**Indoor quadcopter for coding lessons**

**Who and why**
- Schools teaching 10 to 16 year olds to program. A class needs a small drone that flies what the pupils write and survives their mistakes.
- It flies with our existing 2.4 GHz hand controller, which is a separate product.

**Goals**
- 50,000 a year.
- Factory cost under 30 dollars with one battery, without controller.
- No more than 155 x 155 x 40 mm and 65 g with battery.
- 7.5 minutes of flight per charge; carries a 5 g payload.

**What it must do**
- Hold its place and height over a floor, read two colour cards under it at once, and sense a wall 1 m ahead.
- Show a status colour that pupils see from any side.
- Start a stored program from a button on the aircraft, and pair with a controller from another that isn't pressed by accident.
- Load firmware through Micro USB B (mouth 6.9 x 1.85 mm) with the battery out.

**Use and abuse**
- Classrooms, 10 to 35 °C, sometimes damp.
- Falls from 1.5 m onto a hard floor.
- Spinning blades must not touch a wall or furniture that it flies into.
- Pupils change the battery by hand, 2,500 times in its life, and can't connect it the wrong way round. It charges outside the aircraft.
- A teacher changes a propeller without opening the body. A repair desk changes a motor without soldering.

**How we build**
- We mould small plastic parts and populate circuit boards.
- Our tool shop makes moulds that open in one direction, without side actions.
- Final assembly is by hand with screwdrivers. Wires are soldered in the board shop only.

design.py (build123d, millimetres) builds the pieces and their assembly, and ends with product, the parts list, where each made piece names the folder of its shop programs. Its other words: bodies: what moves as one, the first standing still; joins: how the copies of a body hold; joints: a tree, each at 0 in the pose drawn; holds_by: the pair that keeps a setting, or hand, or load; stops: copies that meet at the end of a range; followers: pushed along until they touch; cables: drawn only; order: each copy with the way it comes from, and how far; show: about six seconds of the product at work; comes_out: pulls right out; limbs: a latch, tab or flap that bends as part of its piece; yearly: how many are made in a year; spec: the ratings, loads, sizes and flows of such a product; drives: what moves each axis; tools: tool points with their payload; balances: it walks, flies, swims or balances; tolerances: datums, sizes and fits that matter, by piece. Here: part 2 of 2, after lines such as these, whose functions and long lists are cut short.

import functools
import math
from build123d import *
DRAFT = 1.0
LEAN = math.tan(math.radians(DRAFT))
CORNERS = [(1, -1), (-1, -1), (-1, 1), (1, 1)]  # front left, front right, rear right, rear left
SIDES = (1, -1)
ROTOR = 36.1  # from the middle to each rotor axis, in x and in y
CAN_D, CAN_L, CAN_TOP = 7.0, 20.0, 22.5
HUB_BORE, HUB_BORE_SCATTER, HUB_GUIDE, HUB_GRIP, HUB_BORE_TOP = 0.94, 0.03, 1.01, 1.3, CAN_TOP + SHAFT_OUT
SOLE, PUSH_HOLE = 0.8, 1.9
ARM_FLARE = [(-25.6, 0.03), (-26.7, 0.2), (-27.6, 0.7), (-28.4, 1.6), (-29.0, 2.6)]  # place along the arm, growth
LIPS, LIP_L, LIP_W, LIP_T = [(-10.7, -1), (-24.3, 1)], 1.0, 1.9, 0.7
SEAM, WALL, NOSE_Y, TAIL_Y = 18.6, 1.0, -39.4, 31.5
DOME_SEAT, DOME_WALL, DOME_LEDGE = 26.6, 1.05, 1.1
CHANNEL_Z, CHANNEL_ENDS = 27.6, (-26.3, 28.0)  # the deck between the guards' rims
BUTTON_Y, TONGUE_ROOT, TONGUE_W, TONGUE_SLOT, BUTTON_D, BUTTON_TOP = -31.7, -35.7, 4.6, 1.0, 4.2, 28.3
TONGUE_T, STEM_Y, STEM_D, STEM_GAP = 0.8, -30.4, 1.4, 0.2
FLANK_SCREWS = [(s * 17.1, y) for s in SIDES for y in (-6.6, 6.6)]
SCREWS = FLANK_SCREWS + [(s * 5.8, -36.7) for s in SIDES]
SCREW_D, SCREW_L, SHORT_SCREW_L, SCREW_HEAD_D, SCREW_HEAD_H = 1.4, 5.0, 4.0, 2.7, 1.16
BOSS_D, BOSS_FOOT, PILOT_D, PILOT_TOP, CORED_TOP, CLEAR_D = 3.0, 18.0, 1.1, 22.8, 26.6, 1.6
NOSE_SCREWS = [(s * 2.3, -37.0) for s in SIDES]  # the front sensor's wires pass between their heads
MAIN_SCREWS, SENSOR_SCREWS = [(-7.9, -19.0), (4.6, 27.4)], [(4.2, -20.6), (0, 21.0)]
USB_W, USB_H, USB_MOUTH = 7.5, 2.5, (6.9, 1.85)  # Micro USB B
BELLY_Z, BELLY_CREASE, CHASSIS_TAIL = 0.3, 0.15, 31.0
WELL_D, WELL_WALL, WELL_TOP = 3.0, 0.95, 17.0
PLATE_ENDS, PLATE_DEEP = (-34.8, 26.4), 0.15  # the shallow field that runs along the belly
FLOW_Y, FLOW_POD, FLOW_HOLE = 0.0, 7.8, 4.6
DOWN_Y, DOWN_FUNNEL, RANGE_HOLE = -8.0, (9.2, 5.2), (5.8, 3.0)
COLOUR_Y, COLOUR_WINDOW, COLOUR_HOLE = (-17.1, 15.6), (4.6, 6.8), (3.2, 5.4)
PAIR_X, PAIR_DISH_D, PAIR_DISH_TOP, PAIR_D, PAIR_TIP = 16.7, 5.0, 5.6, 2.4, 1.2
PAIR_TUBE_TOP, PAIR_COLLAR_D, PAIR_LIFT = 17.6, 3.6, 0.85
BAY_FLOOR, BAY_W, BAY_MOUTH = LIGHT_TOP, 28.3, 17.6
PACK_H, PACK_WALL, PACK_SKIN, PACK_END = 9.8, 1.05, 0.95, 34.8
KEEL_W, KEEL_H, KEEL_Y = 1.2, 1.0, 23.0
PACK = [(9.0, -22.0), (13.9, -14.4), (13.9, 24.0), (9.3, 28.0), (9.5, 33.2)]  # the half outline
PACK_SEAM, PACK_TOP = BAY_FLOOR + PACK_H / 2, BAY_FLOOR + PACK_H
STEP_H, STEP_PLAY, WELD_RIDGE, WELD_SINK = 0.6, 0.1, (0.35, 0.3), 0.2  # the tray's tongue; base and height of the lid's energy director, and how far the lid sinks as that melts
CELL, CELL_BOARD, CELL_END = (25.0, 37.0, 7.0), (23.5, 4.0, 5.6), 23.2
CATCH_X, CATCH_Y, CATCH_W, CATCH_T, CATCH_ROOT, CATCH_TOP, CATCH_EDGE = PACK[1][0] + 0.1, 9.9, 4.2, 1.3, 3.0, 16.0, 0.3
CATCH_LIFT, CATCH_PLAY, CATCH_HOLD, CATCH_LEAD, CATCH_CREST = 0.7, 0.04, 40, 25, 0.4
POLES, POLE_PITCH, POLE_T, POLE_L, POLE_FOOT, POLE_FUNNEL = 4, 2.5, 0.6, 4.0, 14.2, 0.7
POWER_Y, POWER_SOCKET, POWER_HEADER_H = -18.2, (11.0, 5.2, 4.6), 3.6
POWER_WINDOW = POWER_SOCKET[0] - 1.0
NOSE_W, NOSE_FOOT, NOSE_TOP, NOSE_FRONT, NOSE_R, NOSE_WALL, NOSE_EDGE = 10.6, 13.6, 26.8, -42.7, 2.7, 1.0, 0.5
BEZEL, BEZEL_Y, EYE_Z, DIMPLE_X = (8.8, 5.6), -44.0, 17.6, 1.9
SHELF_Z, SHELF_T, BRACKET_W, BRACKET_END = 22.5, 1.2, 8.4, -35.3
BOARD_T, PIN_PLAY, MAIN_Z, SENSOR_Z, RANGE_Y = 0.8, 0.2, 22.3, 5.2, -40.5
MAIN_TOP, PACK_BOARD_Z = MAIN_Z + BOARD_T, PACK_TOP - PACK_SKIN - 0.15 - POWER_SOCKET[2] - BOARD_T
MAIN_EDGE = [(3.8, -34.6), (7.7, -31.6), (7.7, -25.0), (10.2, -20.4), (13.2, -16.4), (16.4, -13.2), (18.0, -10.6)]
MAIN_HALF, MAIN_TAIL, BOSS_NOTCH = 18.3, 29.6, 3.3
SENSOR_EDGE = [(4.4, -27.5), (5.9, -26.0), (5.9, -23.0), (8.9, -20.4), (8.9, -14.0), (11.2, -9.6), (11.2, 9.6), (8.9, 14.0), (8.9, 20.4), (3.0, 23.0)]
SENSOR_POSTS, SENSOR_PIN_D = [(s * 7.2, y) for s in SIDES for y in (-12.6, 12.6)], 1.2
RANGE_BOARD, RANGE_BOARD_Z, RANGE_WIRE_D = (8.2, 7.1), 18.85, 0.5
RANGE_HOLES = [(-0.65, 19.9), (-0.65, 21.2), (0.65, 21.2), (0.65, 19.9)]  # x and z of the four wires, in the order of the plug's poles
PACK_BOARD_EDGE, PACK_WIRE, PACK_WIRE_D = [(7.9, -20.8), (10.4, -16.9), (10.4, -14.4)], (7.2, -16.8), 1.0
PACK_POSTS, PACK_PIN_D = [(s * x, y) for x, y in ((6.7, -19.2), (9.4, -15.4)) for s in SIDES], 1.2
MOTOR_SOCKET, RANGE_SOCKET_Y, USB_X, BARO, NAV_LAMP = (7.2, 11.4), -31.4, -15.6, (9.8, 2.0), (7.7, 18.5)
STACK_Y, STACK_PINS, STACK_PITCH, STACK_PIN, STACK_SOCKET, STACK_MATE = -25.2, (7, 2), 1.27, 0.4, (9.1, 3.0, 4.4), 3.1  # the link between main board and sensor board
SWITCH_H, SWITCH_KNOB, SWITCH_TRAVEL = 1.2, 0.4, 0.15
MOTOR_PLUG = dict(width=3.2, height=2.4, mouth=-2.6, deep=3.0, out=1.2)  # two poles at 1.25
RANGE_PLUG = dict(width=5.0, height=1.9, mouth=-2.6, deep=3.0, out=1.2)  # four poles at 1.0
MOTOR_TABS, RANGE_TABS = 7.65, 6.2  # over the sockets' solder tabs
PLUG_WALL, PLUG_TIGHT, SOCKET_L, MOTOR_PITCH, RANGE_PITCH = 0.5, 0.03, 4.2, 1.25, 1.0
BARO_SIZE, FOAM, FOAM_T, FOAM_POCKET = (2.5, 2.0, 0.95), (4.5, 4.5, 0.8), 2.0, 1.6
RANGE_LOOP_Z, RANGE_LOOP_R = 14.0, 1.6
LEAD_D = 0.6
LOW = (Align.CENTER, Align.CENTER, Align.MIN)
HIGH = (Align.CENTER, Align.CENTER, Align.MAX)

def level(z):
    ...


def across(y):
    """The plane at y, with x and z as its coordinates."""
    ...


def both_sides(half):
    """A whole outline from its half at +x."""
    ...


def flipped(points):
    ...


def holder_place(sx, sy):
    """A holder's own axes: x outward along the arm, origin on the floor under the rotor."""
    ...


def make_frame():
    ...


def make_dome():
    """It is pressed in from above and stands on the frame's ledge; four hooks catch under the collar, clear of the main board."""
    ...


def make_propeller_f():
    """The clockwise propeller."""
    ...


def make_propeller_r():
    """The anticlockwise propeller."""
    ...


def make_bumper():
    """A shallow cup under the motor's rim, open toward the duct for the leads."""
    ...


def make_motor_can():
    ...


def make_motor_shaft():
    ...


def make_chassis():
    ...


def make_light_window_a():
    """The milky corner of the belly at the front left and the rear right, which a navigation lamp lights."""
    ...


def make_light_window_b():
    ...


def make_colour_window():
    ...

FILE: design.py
def make_pairing_button():
    top = MAIN_Z - SWITCH_H - SWITCH_KNOB - PAIR_LIFT
    with BuildPart() as button:
        with BuildSketch(Plane.XZ) as half:
            Polygon((0, PAIR_TIP), (PAIR_D / 2 - 0.12, PAIR_TIP), (PAIR_D / 2 + 0.05, PAIR_TUBE_TOP), (PAIR_COLLAR_D / 2, PAIR_TUBE_TOP),
                    (PAIR_COLLAR_D / 2, PAIR_TUBE_TOP + 1), (PAIR_D / 2 - 0.2, PAIR_TUBE_TOP + 1), (PAIR_D / 2 - 0.3, top), (0, top), align=None)
            fillet(half.vertices().group_by(Axis.Y)[0].sort_by(Axis.X)[-1], 0.5)
        revolve(axis=Axis.Z)
    return button.part


def nose_body(inset, back):
    """The nose housing's body, or with an inset the room inside it; it tapers toward the front."""
    front, slope = NOSE_FRONT + inset, LEAN * (back - NOSE_FRONT - inset)
    with BuildPart() as body:
        with BuildSketch(Plane.YZ) as side:
            Polygon((back, NOSE_FOOT + inset), (back, NOSE_TOP - inset), (front, NOSE_TOP - inset - slope), (front, NOSE_FOOT + inset + slope), align=None)
            fillet(side.vertices().group_by(Axis.X)[0], NOSE_R - inset)
        extrude(amount=NOSE_W, both=True)
        with BuildSketch():
            Polygon(*both_sides([(NOSE_W / 2 - inset - slope - LEAN, front - 1), (NOSE_W / 2 - inset, back)]), align=None)
        extrude(amount=NOSE_TOP, mode=Mode.INTERSECT)
        if not inset:
            flanks = body.faces().sort_by(Axis.X)
            fillet([edge for face in (flanks[0], flanks[-1]) for edge in face.edges().sort_by(Axis.Y)[:-1]], NOSE_EDGE)
    return body.part


def eye_opening():
    with BuildPart() as eye:
        for y, grow in ((BEZEL_Y - 0.1, 1.0), (NOSE_FRONT + NOSE_WALL + 0.1, 0)):
            with BuildSketch(across(y)):
                with Locations((0, EYE_Z)):
                    RectangleRounded(RANGE_HOLE[0] + grow, RANGE_HOLE[1] + grow / 2, 0.5)
        loft()
    return eye.part


@functools.cache
def make_nose_housing():
    with BuildPart() as nose:
        add(nose_body(0, NOSE_Y))
        for y, grow in ((NOSE_FRONT + NOSE_WALL - 0.1, 1.4), (BEZEL_Y, 0)):
            with BuildSketch(across(y)):
                with Locations((0, EYE_Z)):
                    RectangleRounded(BEZEL[0] + grow, BEZEL[1] + grow / 4, 1.0)
        loft()
        add(nose_body(NOSE_WALL, NOSE_Y + 1), mode=Mode.SUBTRACT)
        with Locations(*[(s * (NOSE_W / 2 - 1.2), NOSE_FRONT + 0.6, RANGE_BOARD_Z) for s in SIDES]):  # seats of the range board
            Box(1.4, RANGE_Y - BOARD_T - NOSE_FRONT - 0.6, RANGE_BOARD[1] - 1, align=(Align.CENTER, Align.MIN, Align.CENTER))
        with Locations((0, NOSE_FRONT + 0.6, SHELF_Z)):
            Box(NOSE_W - NOSE_WALL, NOSE_Y - NOSE_FRONT - 0.6, SHELF_T, align=(Align.CENTER, Align.MIN, Align.MIN))
        for y, thin in ((NOSE_Y, 0), (BRACKET_END, 0.04)):  # the bracket, with a slot for each screw
            with BuildSketch(across(y)):
                with Locations((0, SHELF_Z + SHELF_T / 2)):
                    Rectangle(BRACKET_W - 2 * thin, SHELF_T)
        loft()
        with BuildSketch(level(SHELF_Z)):
            with Locations(*[(x, y + 1.5) for x, y in NOSE_SCREWS]):
                SlotCenterToCenter(3, CLEAR_D, rotation=90)
        extrude(amount=SHELF_T, mode=Mode.SUBTRACT)
        add(eye_opening(), mode=Mode.SUBTRACT)
        with BuildSketch(across(NOSE_Y - 0.7)):  # two grooves over each rounded edge
            with Locations(*[(s * DIMPLE_X, z) for s in SIDES for z in (NOSE_TOP + 0.35, NOSE_FOOT - 0.35)]):
                SlotOverall(1.6, 1.2, rotation=90)
        extrude(amount=3, mode=Mode.SUBTRACT)
    return nose.part


def pack_outline(inset):
    with BuildSketch() as plan:
        with BuildLine():
            Polyline(*flipped(PACK), *PACK)
            ThreePointArc(PACK[-1], (0, PACK_END), flipped(PACK)[0])
        make_face()
        offset(amount=-inset, kind=Kind.INTERSECTION) if inset else None
        fillet(plan.vertices(), 1.6 - inset)
    return plan.sketch.face()


def pack_tub(way, inset=0.0):
    """One half of the battery case as a solid, or with an inset the room in it; way is 1 for the upper half."""
    with BuildPart() as tub:
        extrude(Pos(0, 0, PACK_SEAM) * pack_outline(inset), amount=PACK_H / 2 - min(inset, PACK_SKIN), dir=(0, 0, way))
        draft([f for f in tub.faces() if abs(f.normal_at().Z) < 0.1], Plane((0, 0, PACK_SEAM), z_dir=(0, 0, way)), DRAFT)
        if not inset:
            chamfer(tub.edges().group_by(Axis.Z)[-1 if way > 0 else 0], 0.5)
    return tub.part


def pack_step(play, height=STEP_H):
    """The tongue on the lower half's rim, or with play the rebate for it."""
    with BuildPart() as step:
        extrude(Pos(0, 0, PACK_SEAM) * pack_outline(PACK_WALL / 2 - play), amount=height, dir=(0, 0, 1))
        if not play:
            extrude(Pos(0, 0, PACK_SEAM) * pack_outline(PACK_WALL), amount=1, dir=(0, 0, 1), mode=Mode.SUBTRACT)
    return step.part


def energy_director(roof):
    """The ridge under the rebate's roof, which ultrasound melts against the tongue."""
    (base, high), middle = WELD_RIDGE, 0.75 * PACK_WALL
    with BuildPart() as ridge:
        for way, mode in ((-1, Mode.ADD), (1, Mode.SUBTRACT)):
            loft([Pos(0, 0, PACK_SEAM + z) * pack_outline(middle + way * half) for z, half in ((roof - high, 0.02), (roof, base / 2))], ruled=True, mode=mode)
    return ridge.part


def pack_grips(way):
    with BuildPart() as grips:
        with Locations(*[(s * (PACK[-1][0] - 0.35), y, PACK_SEAM) for s in SIDES for y in (29.7, 31.2)]):
            Cone(0.6, 0.45, PACK_H / 2 - 1, align=LOW, rotation=(90 - 90 * way, 0, 0))
    return grips.part


def power_window():
    """The blades come in through this window; the roof laps over the socket's shoulders, 0.15 clear of them."""
    with BuildPart() as window:
        with BuildSketch(level(PACK_SEAM)):
            with Locations((0, POWER_Y + POWER_SOCKET[1] / 2 - 0.2)):
                RectangleRounded(POWER_WINDOW, 2 * POWER_SOCKET[1], 0.5, align=(Align.CENTER, Align.MAX))
        extrude(amount=PACK_H, taper=-0.6)
    return window.part


def catch_lugs():
    """Each lug lifts its arm by 0.7 and pulls the battery home behind it. There it lies at the arm's front edge, and the arm is at rest so that it does not creep."""
    hold, lead = (1 / math.tan(math.radians(angle)) for angle in (CATCH_HOLD, CATCH_LEAD))
    root, crest = PACK[1][0] - 0.2, CATCH_X + CATCH_LIFT
    y = CATCH_Y - CATCH_PLAY + (CATCH_EDGE - CATCH_LIFT) * hold
    with BuildPart() as lugs:
        with BuildSketch(level(PACK_SEAM)):
            Polygon((root, y - CATCH_CREST - (crest - root) * lead), (crest, y - CATCH_CREST), (crest, y), (root, y + (crest - root) * hold), align=None)
            mirror(about=Plane.YZ)
        extrude(amount=CATCH_TOP - PACK_SEAM - 0.4)
    return lugs.part


@functools.cache
def make_battery_lid(welded=True):
    """As it is in the battery; or as it is moulded, before its energy director has melted and spread over the tongue."""
    roof = STEP_H if welded else STEP_H + WELD_RIDGE[1] - WELD_SINK
    with BuildPart() as lid:
        add([pack_tub(1), pack_grips(1), catch_lugs()])
        add([pack_tub(1, PACK_WALL), pack_step(STEP_PLAY, roof)], mode=Mode.SUBTRACT)
        if not welded:
            add(energy_director(roof))
        add(power_window(), mode=Mode.SUBTRACT)
    return lid.part


@functools.cache
def make_battery_tray():
    with BuildPart() as tray:
        add([pack_tub(-1), pack_grips(-1)])
        add(pack_tub(-1, PACK_WALL), mode=Mode.SUBTRACT)
        add(pack_step(0))
        add(power_window(), mode=Mode.SUBTRACT)
        with BuildSketch(level(BAY_FLOOR + 0.5)):  # the tab that stops against the chassis' tail
            with Locations((0, CHASSIS_TAIL + 1.05)):
                RectangleRounded(3.0, 2.1, 0.5)
        extrude(amount=-2.3, taper=DRAFT)
        with Locations((0, KEEL_Y, BAY_FLOOR - KEEL_H)):  # a keel that stops an upturned battery short of the blades
            Box(KEEL_W, CHASSIS_TAIL + 0.5 - KEEL_Y, KEEL_H + 0.3, align=(Align.CENTER, Align.MIN, Align.MIN))
        with BuildSketch(level(PACK_BOARD_Z)):  # posts under the socket's board, and a rib behind the cell
            with Locations(*PACK_POSTS):
                Circle(1.0)
        extrude(amount=BAY_FLOOR + 0.5 - PACK_BOARD_Z, taper=-0.6)
        with Locations(*[(x, y, PACK_BOARD_Z) for x, y in PACK_POSTS[:2]]):
            Cone(PACK_PIN_D / 2, PACK_PIN_D / 2 - 0.05, BOARD_T + 0.4, align=LOW)
        with BuildSketch(level(PACK_SEAM - 1)):
            with Locations((0, CELL_END + 1)):
                Rectangle(12, PACK_WALL)
        extrude(amount=BAY_FLOOR + 0.5 - PACK_SEAM + 1, taper=-0.6)
    return tray.part


def make_cell():
    """The pouch, from its rear end toward -y, and the taped protection board in front of it."""
    (width, length, thick), pouch = CELL, CELL[1] - CELL_BOARD[1]
    with BuildPart() as cell:
        Box(width, pouch, thick, align=(Align.CENTER, Align.MAX, Align.MIN))
        fillet(cell.edges().filter_by(Axis.Y), 2.0)
        with Locations((0, -length, thick / 2)):
            Box(*CELL_BOARD, align=(Align.CENTER, Align.MIN, Align.CENTER))
    return cell.part


def make_battery_header():
    """It hangs under the main board, with its blades along y; their edges toward the battery are tapered."""
    width, length, _ = POWER_SOCKET
    half, end = POLE_T / 2, POLE_L / 2 - 0.4
    with BuildPart() as header:
        Box(width, length, POWER_HEADER_H, align=LOW)
        with BuildSketch():
            with GridLocations(POLE_PITCH, 0, POLES, 1):
                Polygon(*both_sides([(half, end - POLE_L), (half, end - 0.5), (0.1, end)]), align=None)
        extrude(amount=MAIN_Z - POLE_FOOT)
    return header.part


def make_battery_socket():
    """Its slots are open in front and on top, with a funnel. In each a twin contact pinches the blade with 2 N, and keeps doing so for 2 of travel."""
    width, length, high = POWER_SOCKET
    front, slot, pinch = -length / 2, POLE_T / 2 + 0.1, (POLE_T - PLUG_TIGHT) / 2
    with BuildPart() as socket:
        Box(width, length, high, align=LOW)
        with BuildSketch(level(1.0)):
            with GridLocations(POLE_PITCH, 0, POLES, 1):
                Polygon(*both_sides([(slot + POLE_FUNNEL, front), (slot, front + POLE_FUNNEL), (pinch, front + 1.0), (pinch, front + 1.4), (slot, front + 1.7), (slot, -front - 0.5)]), align=None)
        extrude(amount=high, mode=Mode.SUBTRACT)
    return socket.part


def make_main_board():
    tail = [(x, -y) for x, y in MAIN_EDGE[:1:-1]] + [(7.7, MAIN_TAIL)]
    with BuildPart() as board:
        with BuildSketch() as plan:
            Polygon(*both_sides([*MAIN_EDGE, (MAIN_HALF, -4.5), (MAIN_HALF, 4.5), *tail]), align=None)
            with Locations(*[(x + math.copysign(1.5, x), y) for x, y in FLANK_SCREWS]):
                SlotCenterToCenter(3, BOSS_NOTCH, mode=Mode.SUBTRACT)
            with Locations(*MAIN_SCREWS):
                Circle(CLEAR_D / 2, mode=Mode.SUBTRACT)
        extrude(amount=BOARD_T)
    return board.part


def make_sensor_board():
    with BuildPart() as board:
        with BuildSketch():
            Polygon(*both_sides(SENSOR_EDGE), align=None)
            with Locations(*SENSOR_POSTS[::3]):
                Circle((SENSOR_PIN_D + PIN_PLAY) / 2, mode=Mode.SUBTRACT)
            with Locations(*SENSOR_SCREWS):
                Circle(CLEAR_D / 2, mode=Mode.SUBTRACT)
        extrude(amount=BOARD_T)
    return board.part


def make_range_board():
    with BuildPart() as board:
        with BuildSketch():
            RectangleRounded(*RANGE_BOARD, 0.5)
        extrude(amount=BOARD_T)
    return board.part


def make_battery_board():
    with BuildPart() as board:
        with BuildSketch():
            Polygon(*both_sides(PACK_BOARD_EDGE), align=None)
            with Locations(*PACK_POSTS[:2]):
                Circle((PACK_PIN_D + PIN_PLAY) / 2, mode=Mode.SUBTRACT)
        extrude(amount=BOARD_T)
    return board.part


def plug_body(width, height, mouth, deep, out, tight=0.0):
    """What a plug pushes into its socket; the rib along one side keys it."""
    with BuildPart() as body:
        with BuildSketch(across(mouth)):
            with Locations((0, PLUG_WALL)):
                Rectangle(width + tight, height, align=(Align.CENTER, Align.MIN))
            with Locations((width / 2, PLUG_WALL + 0.4)):
                Rectangle(0.5, 0.5)
        extrude(amount=-deep)
    return body.part


def make_socket(plug, tabs, upright=False):
    """A wire socket with its solder tabs; its mouth looks to -y. It lies on the board, or stands upright on its back."""
    high = plug["height"] + 2 * PLUG_WALL
    with BuildPart() as socket:
        with Locations((0, plug["mouth"], 0)):
            Box(plug["width"] + 2 * PLUG_WALL, SOCKET_L, high, align=(Align.CENTER, Align.MIN, Align.MIN))
        with Locations((0, plug["mouth"] + SOCKET_L - 0.15, 0) if upright else (0, -0.8, 0)):
            Box(tabs, *((0.3, 1.5) if upright else (2.2, 0.3)), align=LOW)
        add(plug_body(**plug), mode=Mode.SUBTRACT)
    return socket.part


def make_plug(plug):
    with BuildPart() as part:
        add(plug_body(**plug, tight=PLUG_TIGHT))
        chamfer(part.faces().sort_by(Axis.Y)[-1].edges().filter_by(Axis.X).sort_by(SortBy.LENGTH)[-2:], 0.3)
        with Locations((0, plug["mouth"], PLUG_WALL)):
            Box(plug["width"] + 2 * PLUG_WALL, plug["out"], plug["height"], align=(Align.CENTER, Align.MAX, Align.MIN))
    return part.part


def make_stack_socket():
    with BuildPart() as socket:
        Box(*STACK_SOCKET, align=LOW)
        with Locations((0, 0, STACK_SOCKET[2])):
            with GridLocations(STACK_PITCH, STACK_PITCH, *STACK_PINS):
                Box(STACK_PIN - PLUG_TIGHT, STACK_PIN - PLUG_TIGHT, STACK_MATE + 0.5, align=HIGH, mode=Mode.SUBTRACT)
    return socket.part


def make_stack_header():
    """A raised box header on the sensor board. Its mouth finds the socket from 0.7 off as the chassis closes, its free pins give sideways, and it has 0.4 of travel to spare."""
    width, depth, high = STACK_SOCKET
    top = MAIN_Z - high + STACK_MATE - SENSOR_Z - BOARD_T
    with BuildPart() as header:
        with Locations((0, 0, top)):
            Box(width + 2, depth + 2, STACK_MATE + 1.6, align=HIGH)
            Box(width + 0.2, depth + 0.2, STACK_MATE + 0.4, align=HIGH, mode=Mode.SUBTRACT)
        chamfer(header.faces().sort_by(Axis.Z)[-1].inner_wires()[0].edges(), 0.6)
        Box(width, depth, 1.5, align=LOW)
        with GridLocations(STACK_PITCH, STACK_PITCH, *STACK_PINS):
            Box(STACK_PIN, STACK_PIN, top - 0.6, align=LOW)
    return header.part


def make_usb_socket():
    """Micro USB B: the mouth is 6.9 x 1.85 and 3.5 deep."""
    width, height = USB_MOUTH
    with BuildPart() as socket:
        with Locations((0, -3.4, 0)):
            Box(USB_W, 5.6, USB_H, align=(Align.CENTER, Align.MIN, Align.MIN))
        with BuildSketch(across(-3.4)):
            with Locations((0, (USB_H - height) / 2)):
                Polygon(*both_sides([(2.7, 0), (width / 2, 0.75), (width / 2, height)]), align=None)
            with Locations((0, 1.6)):
                Rectangle(5.0, 0.6, mode=Mode.SUBTRACT)
        extrude(amount=-3.5, mode=Mode.SUBTRACT)
    return socket.part


def make_switch_body():
    with BuildPart() as body:
        Box(3.0, 2.5, SWITCH_H, align=LOW)
        with Locations((0, 0, SWITCH_H - 0.2)):
            Cylinder(1.0, 0.2 + SWITCH_TRAVEL, align=HIGH, mode=Mode.SUBTRACT)
            Cylinder(0.78, 0.2, align=LOW, mode=Mode.SUBTRACT)
    return body.part


def make_switch_knob():
    with BuildPart() as knob:
        with Locations((0, 0, SWITCH_H - 0.2)):
            Cylinder(0.95, 0.2, align=HIGH)
            Cylinder(0.75, 0.2 + SWITCH_KNOB, align=LOW)
    return knob.part


def make_range_sensor():
    with BuildPart() as sensor:
        Box(4.9, 2.5, 1.56, align=LOW)
        with Locations((-1.2, 0, 1.56), (1.4, 0, 1.56)):
            Hole(0.5, 0.15)
    return sensor.part


def make_flow_sensor():
    """The optical flow chip with its clip-on lens."""
    with BuildPart() as sensor:
        Box(6.0, 6.0, 2.3, align=LOW)
        Cylinder(2.1, 4.0, align=LOW)
        chamfer(sensor.edges().group_by(Axis.Z)[-1], 0.3)
        with Locations((0, 0, 4.0)):
            Hole(0.8, 0.4)
    return sensor.part


def make_barometer():
    with BuildPart() as chip:
        Box(*BARO_SIZE, align=LOW)
        with Locations((0.7, 0, BARO_SIZE[2])):
            Hole(0.15, 0.3)
    return chip.part


def make_foam():
    with BuildPart() as foam:
        with BuildSketch():
            RectangleRounded(*FOAM)
        extrude(amount=FOAM_T)
    return foam.part


def make_screw(length):
    with BuildPart() as screw:
        with BuildSketch(Plane.XZ):
            Polygon((0, -length), (0.15, -length), (SCREW_D / 2, 1.12 - length), (SCREW_D / 2, 0), (SCREW_HEAD_D / 2, 0), (SCREW_HEAD_D / 2, 0.67), (0.95, SCREW_HEAD_H), (0, SCREW_HEAD_H), align=None)
        revolve(axis=Axis.Z)
        with BuildSketch(level(SCREW_HEAD_H)):
            Rectangle(1.5, 0.35)
            Rectangle(0.35, 1.5)
        extrude(amount=-0.6, mode=Mode.SUBTRACT)
    return screw.part


def under(x, y, z, turn=0):
    """The place of a part that hangs under a board."""
    return Pos(x, y, z) * Rot(0, 0, turn) * Rot(0, 180, 0)


MOTOR_SOCKETS = [under(sx * MOTOR_SOCKET[0], sy * MOTOR_SOCKET[1], MAIN_Z, sx * 90) for sx, sy in CORNERS]
RANGE_SOCKET = Pos(0, RANGE_SOCKET_Y + RANGE_PLUG["height"] / 2 + PLUG_WALL, MAIN_Z - SOCKET_L - RANGE_PLUG["mouth"]) * Rot(90, 0, 0)
ACTION_SWITCH, PAIR_SWITCH = Pos(0, STEM_Y, MAIN_TOP), under(PAIR_X, 0, MAIN_Z, 90)
BLADE_TURN = 90

if __name__ == "__main__":
    can, shaft, bumper, propeller_f, propeller_r = make_motor_can(), make_motor_shaft(), make_bumper(), make_propeller_f(), make_propeller_r()
    window_a, window_b, colour_window = make_light_window_a(), make_light_window_b(), make_colour_window()
    motor_socket, motor_plug, range_sensor = make_socket(MOTOR_PLUG, MOTOR_TABS), make_plug(MOTOR_PLUG), make_range_sensor()
    switch_body, switch_knob, screw, short_screw = make_switch_body(), make_switch_knob(), make_screw(SCREW_L), make_screw(SHORT_SCREW_L)
    holders = [holder_place(*corner) for corner in CORNERS]
    assembly = Compound(children=[
        Location() * make_frame(),  # Frame-1
        Location() * make_dome(),  # Dome-1
        Location() * make_chassis(),  # Chassis-1
        Location() * make_nose_housing(),  # Nose housing-1
        *[Rot(0, 0, turn) * window_a for turn in (0, 180)],  # Light window A
        *[Rot(0, 0, turn) * window_b for turn in (0, 180)],  # Light window B
        *[Pos(0, y, BELLY_Z + PLATE_DEEP) * colour_window for y in COLOUR_Y],  # Colour window
        Pos(PAIR_X, 0, 0) * make_pairing_button(),  # Pairing button-1
        *[place * Pos(0, 0, SOLE) * bumper for place in holders],  # Bumper
        *[place * Pos(0, 0, CAN_TOP) * can for place in holders[::2]],  # Motor CW
        *[place * Pos(0, 0, CAN_TOP) * can for place in holders[1::2]],  # Motor CCW
        *[place * Pos(0, 0, CAN_TOP) * shaft for place in holders[::2]],  # Motor shaft CW
        *[place * Pos(0, 0, CAN_TOP) * shaft for place in holders[1::2]],  # Motor shaft CCW
        holders[0] * Rot(0, 0, BLADE_TURN) * propeller_f,  # Red propeller F-1
        holders[1] * Rot(0, 0, BLADE_TURN) * propeller_r,  # Red propeller R-1
        holders[2] * Rot(0, 0, BLADE_TURN) * propeller_f,  # Black propeller F-1
        holders[3] * Rot(0, 0, BLADE_TURN) * propeller_r,  # Black propeller R-1
        Pos(0, 0, MAIN_Z) * make_main_board(),  # Main board-1
        *[place * motor_socket for place in MOTOR_SOCKETS],  # Motor socket
        *[place * motor_plug for place in MOTOR_SOCKETS],  # Motor plug
        RANGE_SOCKET * make_socket(RANGE_PLUG, RANGE_TABS, upright=True),  # Range socket-1
        RANGE_SOCKET * make_plug(RANGE_PLUG),  # Range plug-1
        under(0, STACK_Y, MAIN_Z) * make_stack_socket(),  # Stack socket-1
        Pos(0, STACK_Y, SENSOR_Z + BOARD_T) * make_stack_header(),  # Stack header-1
        under(USB_X, 0, MAIN_Z, -90) * make_usb_socket(),  # USB socket-1
        *[place * switch_body for place in (ACTION_SWITCH, PAIR_SWITCH)],  # Switch
        *[place * switch_knob for place in (ACTION_SWITCH, PAIR_SWITCH)],  # Switch knob
        under(0, POWER_Y, MAIN_Z) * make_battery_header(),  # Battery header-1
        Pos(*BARO, MAIN_TOP) * make_barometer(),  # Barometer-1
        Pos(*BARO, DOME_SEAT - WALL - FOAM_T) * make_foam(),  # Barometer foam-1
        Pos(0, 0, SENSOR_Z) * make_sensor_board(),  # Sensor board-1
        under(0, FLOW_Y, SENSOR_Z) * make_flow_sensor(),  # Flow sensor-1
        under(0, DOWN_Y, SENSOR_Z) * range_sensor,  # Range sensor-1
        Pos(0, RANGE_Y, RANGE_BOARD_Z) * Rot(90, 0, 0) * make_range_board(),  # Range board-1
        Pos(0, RANGE_Y - BOARD_T, EYE_Z) * Rot(90, 0, 0) * range_sensor,  # Range sensor-2
        Location() * make_battery_tray(),  # Battery tray-1
        Location() * make_battery_lid(),  # Battery lid-1
        Pos(0, CELL_END, BAY_FLOOR + PACK_SKIN) * make_cell(),  # Cell-1
        Pos(0, 0, PACK_BOARD_Z) * make_battery_board(),  # Battery board-1
        Pos(0, POWER_Y, PACK_BOARD_Z + BOARD_T) * make_battery_socket(),  # Battery socket-1
        *[under(x, y, WELL_TOP) * screw for x, y in SCREWS],  # Chassis screw
        *[under(x, y, SHELF_Z) * short_screw for x, y in NOSE_SCREWS],  # Nose screw
        *[place * short_screw for place in (*[under(x, y, MAIN_Z) for x, y in MAIN_SCREWS], *[Pos(x, y, SENSOR_Z + BOARD_T) for x, y in SENSOR_SCREWS])],  # Board screw
    ])


def way_point(place, point, way, body="frame"):
    """A point of a cable and its direction there, given in a part's own axes."""
    here = (place * Pos(*point)).position
    return [body, list(here), list(((place * Pos(*point) * Pos(*way)).position - here).normalized())]


def plug_end(place, plug, x):
    return way_point(place, (x, plug["mouth"] - plug["out"], PLUG_WALL + plug["height"] / 2), (0, 1, 0))


def motor_lead(index, side, colour):
    """From the brush cap through the bumper's gap, up the duct, along the arm over its lips, to the plug."""
    y, run = side * (LEAD_D / 2 + 0.05), SEAM + LIP_T + LEAD_D / 2 + 0.15
    way = [((-1.4, y, 2.1), (-1, 0, -0.2)), ((-2.9, y, 1.95), (-1, 0, 0)), ((-5.1, y, 4.15), (-0.05, 0, 1)), ((-5.8, y, run - 2.6), (-0.05, 0, 1)), ((-8.4, y, run), (-1, 0, 0)),
           ((LIPS[1][0], y, run), (-1, 0, 0)), ((ARM_FLARE[-1][0] + 0.6, y, run), (-1, 0, 0))]
    return {"d": LEAD_D, "finish": f"{colour} rubber",
            "through": [*[way_point(holder_place(*CORNERS[index]), *step) for step in way], plug_end(MOTOR_SOCKETS[index], MOTOR_PLUG, -side * MOTOR_PITCH / 2)]}


def range_wire(pole, colour):
    """From the range board between the two nose screws, two wires over two, down in a loop that leaves the plug 10 of slack, and up into the plug."""
    (x, z), r = RANGE_HOLES[pole], RANGE_LOOP_R
    outer = max(high for _, high in RANGE_HOLES) - z
    plug_x, lane, loop = (pole - 1.5) * RANGE_PITCH, math.copysign(RANGE_WIRE_D, x), r + outer / 3
    down = RANGE_SOCKET_Y - 2 * loop
    way = [((x, RANGE_Y, z), (0, 1, 0)), ((lane, NOSE_Y + 1, z), (0, 1, 0)), ((lane, down - r, z), (0, 1, 0)), ((lane, down, z - r), (0, 0, -1)), ((lane, down, RANGE_LOOP_Z), (0, 0, -1)),
           (((lane + plug_x) / 2, down + loop, RANGE_LOOP_Z - loop), (plug_x - lane, 1.5 * loop, 0)), ((plug_x, RANGE_SOCKET_Y, RANGE_LOOP_Z), (0, 0, 1))]
    return {"d": RANGE_WIRE_D, "finish": f"{colour} rubber", "through": [*[way_point(Location(), *step) for step in way], plug_end(RANGE_SOCKET, RANGE_PLUG, plug_x)]}


def cell_lead(side, colour):
    """From the protection board in a quarter turn down through the socket's board."""
    x, y = side * PACK_WIRE[0], PACK_WIRE[1]
    front, board = CELL_END - CELL[1], PACK_BOARD_Z + BOARD_T
    return {"d": PACK_WIRE_D, "finish": f"{colour} rubber", "through": [["battery", [x, front, board + front - y - 0.3], [0, -1, 0]], ["battery", [x, y, board - 0.3], [0, 0, -1]]]}


def copies(name, count):
    return [f"{name}-{k + 1}" for k in range(count)]


def made(folder, material, finish, **more):
    return {"folder": folder, "material": material, "finish": finish, **more}


def bought(name, material, finish, grams):
    return {"bought": name, "material": material, "finish": finish, "grams": grams}


GREY, BLACK, RED, MILKY = "#58585a plastic", "#38383a plastic", "#d42a30 plastic", "#e6e6e6 plastic"
MOTOR = "coreless motor 7 x 20, shaft 1, 3.7 V, 48000 rpm unloaded, 1.4 A continuous, {}"
SWITCH = "tactile switch 3 x 2.5 x 1.6, surface mount, 1.5 N"
# name, motor, shaft, propeller, sense of turning seen from above
ROTORS = [("front left", "Motor CW-1", "Motor shaft CW-1", "Red propeller F-1", -1), ("front right", "Motor CCW-1", "Motor shaft CCW-1", "Red propeller R-1", 1),
          ("rear right", "Motor CW-2", "Motor shaft CW-2", "Black propeller F-1", -1), ("rear left", "Motor CCW-2", "Motor shaft CCW-2", "Black propeller R-1", 1)]
ON_MAIN_BOARD = [*copies("Motor socket", 4), "Range socket-1", "Stack socket-1", "USB socket-1", "Battery header-1"]
WINDOWS = [*copies("Light window A", 2), *copies("Light window B", 2), *copies("Colour window", 2)]
UP, DOWN = [0, 0, 1], [0, 0, -1]
PRESS = math.degrees((STEM_GAP + SWITCH_TRAVEL) / (STEM_Y - TONGUE_ROOT))
BLADE_CONNECTOR = "battery blade connector, {}, 4 poles, 2.5 pitch, 5 A a pole, 0.76 um hard gold on nickel, 5000 matings"
CATCHES = [("left catch", 1), ("right catch", -1)]


def spin(*turns):
    return {f"{name} rotor": sense * 360 * turn for (name, *_, sense), turn in zip(ROTORS, turns)}


product = {
    "name": "Educational coding quadcopter",
    "yearly": 50000,
    "pieces": {
        "Frame": made("frame", "PP", GREY),
        "Dome": made("dome", "PC", MILKY),
        "Chassis": made("chassis", "ABS", GREY),
        "Nose housing": made("nose_housing", "ABS", GREY),
        "Light window A": made("light_window_a", "PC", MILKY),
        "Light window B": made("light_window_b", "PC", MILKY),
        "Colour window": made("colour_window", "PC", "clear"),
        "Pairing button": made("pairing_button", "ABS", GREY),
        "Bumper": made("bumper", "silicone", "black rubber"),
        "Red propeller F": made("propeller_f", "PA6", RED),
        "Red propeller R": made("propeller_r", "PA6", RED),
        "Black propeller F": made("propeller_f", "PA6", "#464648 plastic"),
        "Black propeller R": made("propeller_r", "PA6", "#464648 plastic"),
        "Main board": made("main_board", "FR4", "green plastic"),
        "Sensor board": made("sensor_board", "FR4", "green plastic"),
        "Range board": made("range_board", "FR4", "black plastic"),
        "Battery board": made("battery_board", "FR4", "green plastic"),
        "Barometer foam": made("barometer_foam", "foam", "black foam"),
        "Battery tray": made("battery_tray", "ABS", BLACK),
        "Battery lid": made("battery_lid", "ABS", BLACK),
        "Motor CW": bought(MOTOR.format("clockwise"), "steel, nickel plated", "nickel", 3.3),
        "Motor shaft CW": bought(MOTOR.format("clockwise"), "stainless steel", "steel", 0.18),
        "Motor CCW": bought(MOTOR.format("anticlockwise"), "steel, nickel plated", "nickel", 3.3),
        "Motor shaft CCW": bought(MOTOR.format("anticlockwise"), "stainless steel", "steel", 0.18),
        "Cell": bought("lithium polymer pouch cell 702535, 3.7 V, 530 mAh, 20 C, with protection board, thermistor and leads", "foil pouch, lithium polymer", "silver foil", 12.5),
        "Motor socket": bought("board socket, 2 poles, 1.25 pitch, side entry, 2 A", "PA6", "white plastic", 0.08),
        "Motor plug": bought("crimp plug, 2 poles, 1.25 pitch, keyed, 2 A", "PA6", "white plastic", 0.04),
        "Range socket": bought("board socket, 4 poles, 1.0 pitch, top entry, 1 A", "PA6", "white plastic", 0.09),
        "Range plug": bought("crimp plug, 4 poles, 1.0 pitch, keyed, 1 A", "PA6", "white plastic", 0.04),
        "Stack socket": bought("board-to-board socket, 2 x 7 poles, 1.27 pitch, through-hole, 1 A", "PA6", "black plastic", 0.2),
        "Stack header": bought("board-to-board connector, raised box header, 2 x 7 gilt pins, 1.27 pitch, 15 high, through-hole, 1 A", "PA6", "black plastic", 0.5),
        "Battery header": bought(BLADE_CONNECTOR.format("through-hole header"), "PA6", "black plastic", 0.55),
        "Battery socket": bought(BLADE_CONNECTOR.format("through-hole socket with twin contacts"), "PA6", "black plastic", 0.4),
        "USB socket": bought("Micro USB B board socket", "stainless steel", "steel", 0.2),
        "Switch": bought(SWITCH, "PA6", "steel", 0.02),
        "Switch knob": bought(SWITCH, "PA6", "black plastic", 0.002),
        "Barometer": bought("pressure sensor BMP280", "stainless steel", "steel", 0.01),
        "Flow sensor": bought("optical flow sensor PMW3901 with lens", "PC", "black plastic", 0.2),
        "Range sensor": bought("time-of-flight range sensor VL53L1X", "PC", "black plastic", 0.03),
        "Chassis screw": {"bought": "TAPPING 1.4x5"},
        "Nose screw": {"bought": "TAPPING 1.4x4"},
        "Board screw": {"bought": "TAPPING 1.4x4"},
    },
    "bodies": {
        "frame": ["Frame-1"],
        **{f"{name} propeller": [shaft, propeller] for name, _, shaft, propeller, _ in ROTORS},
        "battery": ["Battery tray-1", "Battery lid-1", "Cell-1", "Battery board-1", "Battery socket-1"],
        "pairing button": ["Pairing button-1"], "action knob": ["Switch knob-1"], "pairing knob": ["Switch knob-2"],
    },
    "joins": [
        *[[motor, "Frame-1", kind] for _, motor, *_ in ROTORS for kind in ("press", "snap")],
        *[[shaft, propeller, "press"] for _, _, shaft, propeller, _ in ROTORS],
        *[[part, "Main board-1", "solder"] for part in [*ON_MAIN_BOARD, *copies("Switch", 2), "Barometer-1"]],
        *[[part, "Sensor board-1", "solder"] for part in ("Flow sensor-1", "Range sensor-1", "Stack header-1")],
        *[[plug, socket, "press"] for plug, socket in zip(copies("Motor plug", 4), copies("Motor socket", 4))],
        *[[window, "Chassis-1", "glue"] for window in WINDOWS],
        ["Range plug-1", "Range socket-1", "press"], ["Range sensor-2", "Range board-1", "solder"], ["Range board-1", "Nose housing-1", "glue"],
        ["Sensor board-1", "Chassis-1", "snap"], ["Dome-1", "Frame-1", "snap"], ["Stack header-1", "Stack socket-1", "press"], ["Battery socket-1", "Battery board-1", "solder"],
        ["Cell-1", "Battery tray-1", "glue"],  # by double-sided tape
        ["Battery lid-1", "Battery tray-1", "weld"],  # by ultrasound
    ],

    "joints": [
        *[{"name": f"{name} rotor", "type": "hinge", "on": "frame", "moves": f"{name} propeller", "at": [sx * ROTOR, sy * ROTOR, CAN_TOP], "axis": UP} for (name, *_), (sx, sy) in zip(ROTORS, CORNERS)],
        {"name": "battery", "type": "slide", "on": "frame", "moves": "battery", "at": [0, 0, PACK_SEAM], "axis": [0, 1, 0], "range": [0, 54], "comes_out": True,
         "holds_by": ["Chassis-1", "Battery lid-1"]},
        {"name": "pairing", "type": "slide", "on": "frame", "moves": "pairing button", "at": [PAIR_X, 0, PAIR_DISH_TOP], "axis": UP, "range": [0, PAIR_LIFT + SWITCH_TRAVEL]},
        {"name": "action switch", "type": "slide", "on": "frame", "moves": "action knob", "at": [0, STEM_Y, MAIN_TOP + SWITCH_H], "axis": DOWN, "range": [0, SWITCH_TRAVEL]},
        {"name": "pairing switch", "type": "slide", "on": "frame", "moves": "pairing knob", "at": [PAIR_X, 0, MAIN_Z - SWITCH_H], "axis": UP, "range": [0, SWITCH_TRAVEL]},
    ],
    # The tongue has no stop of its own: the finger bends it until the switch bottoms. Its range is that of the nominal sizes
    "limbs": [{"name": "action button", "of": "Frame-1", "box": [[-TONGUE_W / 2 - 0.02, TONGUE_ROOT + 0.2, MAIN_TOP + 1], [TONGUE_W / 2 + 0.02, BUTTON_Y + TONGUE_W / 2 + 0.02, BUTTON_TOP + 0.5]],
               "at": [0, TONGUE_ROOT, CHANNEL_Z - TONGUE_T / 2], "axis": [-1, 0, 0], "range": [0, PRESS]},
              *[{"name": name, "of": "Chassis-1", "box": [[side * (CATCH_X + CATCH_T / 2) + way * (CATCH_T / 2 + 0.15), CATCH_Y + CATCH_W / 2 + way * (CATCH_W / 2 + 0.15), z] for way, z in ((-1, CATCH_ROOT + 2.5), (1, CATCH_TOP + 0.2))],
                 "at": [side * (CATCH_X + CATCH_T / 2), CATCH_Y + CATCH_W / 2, CATCH_ROOT], "axis": [0, side, 0], "range": [0, math.degrees((CATCH_LIFT + 0.1) / (PACK_SEAM - CATCH_ROOT))]} for name, side in CATCHES]],
    "followers": [{"joint": "action switch", "between": ["Switch knob-1", "action button"], "toward": -1}, {"joint": "pairing switch", "between": ["Switch knob-2", "Pairing button-1"], "toward": -1},
                  *[{"joint": name, "between": [name, "Battery lid-1"], "toward": -1} for name, _ in CATCHES]],
    "stops": [{"joint": "battery", "at": 0, "between": ["Battery tray-1", "Chassis-1"]}, {"joint": "pairing", "at": 0, "between": ["Pairing button-1", "Chassis-1"]}],
    # The motor gives 0.7 mN m an ampere: 0.9 mN m continuously, and 2.5 mN m at the start. Its propeller lifts 16 gf, a hover with the payload, at 18,400 rpm and 0.85 mN m,
    # and 25 gf at 23,000 rpm with 3.7 V on the motor. Behind the battery's 0.1 ohm, full throttle gives 22 gf at 1.7 A on a full cell, and 19 gf at 1.45 A on a half-spent one.
    "drives": [{"joint": f"{name} rotor", "by": [motor, shaft], "rated": 0.0009, "peak": 0.0025, "speed": 23000 * 6, "brake": False} for name, motor, shaft, *_ in ROTORS],
    "tools": [{"on": "Chassis-1", "at": [0, 0, BELLY_Z], "payload_kg": 0.005}],
    "balances": True,
    # VBAT 3.7 V, sagging to 3.1 V; 3.7 A in a hover and 7.1 A at full throttle: cell, its two leads, battery board (10 A fuse), blade connector (10 A, two blades a pole), main board.
    #   Motors, 1.7 A each at most: MOSFETs Q1 to Q4 with flywheel diodes and gate pull-downs, motor sockets 1 to 4 (2 A), a pair of AWG 28 leads along each arm.
    #   Each stage has a shunt that the processor reads: it ramps the start (3.5 A pulses), and shuts off a motor that draws over 2 A for 0.1 s, in which a blocked one warms by 1 K.
    #   The processor also reads VBAT, and holds the throttle back so that it stays over 3.1 V.
    # VSYS, 0.25 A, from VBAT by a MOSFET, or by a diode from the USB socket's 5 V, so that firmware loads with the battery out and the motors dead:
    #   the regulator and the dome's three lamps; by the stack header the sensor board's regulator, and its navigation and colour lamps, each group switched by a MOSFET.
    #   The USB socket does not charge: the battery has a charger of its own.
    # +3V0, 0.1 A, from the main board's regulator, which holds it down to a VBAT of 3.06 V: processor, radio, inertial chip, barometer, sounder and both switches, on the board's copper;
    #   front range sensor: I2C, by four wires.
    # +3V0, 40 mA, and +1V8, 10 mA, from the sensor board's regulators: flow sensor (SPI), bottom range sensor and both colour sensors (I2C), whose signals go by the stack header.
    # There are no brakes, encoders or stop button: the radio's stop command turns the gates off, and pulling the battery cuts everything.
    "cables": [
        *[motor_lead(index, side, colour) for index, (*_, sense) in enumerate(ROTORS) for side, colour in zip(SIDES, ("red", "blue") if sense < 0 else ("white", "black"))],
        *[range_wire(pole, colour) for pole, colour in enumerate(("red", "black", "yellow", "green"))],
        cell_lead(1, "red"), cell_lead(-1, "black"),
    ],
    # All that is in the frame is snapped or screwed there, and it is lowered on the upright chassis, in which the pairing button rests.
    "order": [
        {"put": ["Chassis-1"]},
        {"put": WINDOWS, "from": DOWN, "travel": 15},
        {"group": "bottom sensors", "steps": [{"put": ["Sensor board-1"]}, {"put": ["Flow sensor-1", "Range sensor-1"], "from": DOWN, "travel": 10}, {"put": ["Stack header-1"], "from": UP, "travel": 10}]},
        {"put": ["@bottom sensors"], "from": UP, "travel": 25},
        {"put": copies("Board screw", 4)[2:], "from": UP, "travel": 25},
        {"put": ["Pairing button-1"], "from": UP, "travel": 22},
        {"group": "airframe", "steps": [
            {"put": ["Frame-1"]},
            {"put": ["Dome-1"], "from": UP, "travel": 15},
            {"put": ["Barometer foam-1"], "from": DOWN, "travel": 30},
            {"group": "flight board", "steps": [
                {"put": ["Main board-1"]},
                {"put": ON_MAIN_BOARD, "from": DOWN, "travel": 10},
                {"put": ["Switch-1", "Switch knob-1"], "from": UP, "travel": 10},
                {"put": ["Switch-2", "Switch knob-2"], "from": DOWN, "travel": 10},
                {"put": ["Barometer-1"], "from": UP, "travel": 10}]},
            {"put": ["@flight board"], "from": DOWN, "travel": 30},
            {"put": copies("Board screw", 2), "from": DOWN, "travel": 30},
            {"group": "nose", "steps": [
                {"put": ["Nose housing-1"]},
                {"group": "front sensor", "steps": [{"put": ["Range board-1"]}, {"put": ["Range sensor-2"], "from": [0, -1, 0], "travel": 10}]},
                {"put": ["@front sensor"], "from": [0, 1, 0], "travel": 12}]},
            {"put": ["@nose"], "from": DOWN, "travel": 30},
            {"put": copies("Nose screw", 2), "from": DOWN, "travel": 25},
            {"put": ["Range plug-1"], "from": DOWN, "travel": 6},  # it comes on the nose's wires
            {"put": copies("Bumper", 4), "from": UP, "travel": 35},
            *[{"put": [motor, shaft], "from": UP, "travel": 35} for _, motor, shaft, *_ in ROTORS],
            # Each plug comes crimped on its motor's leads, and is threaded through the holder ahead of it
            *[{"put": [plug], "path": [[sx * 3.2, 0, 0], [0, 0, -20]]} for plug, (sx, _) in zip(copies("Motor plug", 4), CORNERS)]]},
        {"put": ["@airframe"], "from": UP, "travel": 30},
        {"put": copies("Chassis screw", 6), "from": DOWN, "travel": 30},
        {"put": [propeller for *_, propeller, _ in ROTORS], "from": UP, "travel": 15},
        {"group": "battery", "steps": [
            {"put": ["Battery tray-1"]},
            {"group": "socket board", "steps": [{"put": ["Battery board-1"]}, {"put": ["Battery socket-1"], "from": UP, "travel": 10}]},
            {"put": ["Cell-1", "@socket board"], "from": UP, "travel": 15},  # with the leads already soldered
            {"put": ["Battery lid-1"], "from": UP, "travel": 10}]},
        {"put": ["@battery"], "from": [0, 1, 0], "travel": 60},
    ],
    "show": [
        {"move": {"battery": 30}, "seconds": 0.6}, {"move": {"battery": 0}, "seconds": 0.7}, {"light": True, "seconds": 0.3},
        {"move": {"action button": PRESS}, "seconds": 0.2}, {"move": {"action button": 0}, "seconds": 0.2},
        {"move": spin(1, 1, 1, 1), "seconds": 1.0, "steady": True}, {"move": spin(5, 5, 5, 5), "seconds": 1.5, "steady": True}, {"move": spin(10, 8, 10, 8), "seconds": 1.5, "steady": True},
    ],
    "tolerances": {f"{colour} propeller {hand}": {"features": [{"at": [0, 0, HUB_BORE_TOP - HUB_GRIP / 2], "d": HUB_BORE, "size": [-HUB_BORE_SCATTER, HUB_BORE_SCATTER]}]}
                   for colour in ("Red", "Black") for hand in "FR"},
    "spec": {"size": [138.8, 138.5, 34.8], "grams": 58.0, "volts": 3.7, "watts": 15.5, "run_hours": 0.125},
}
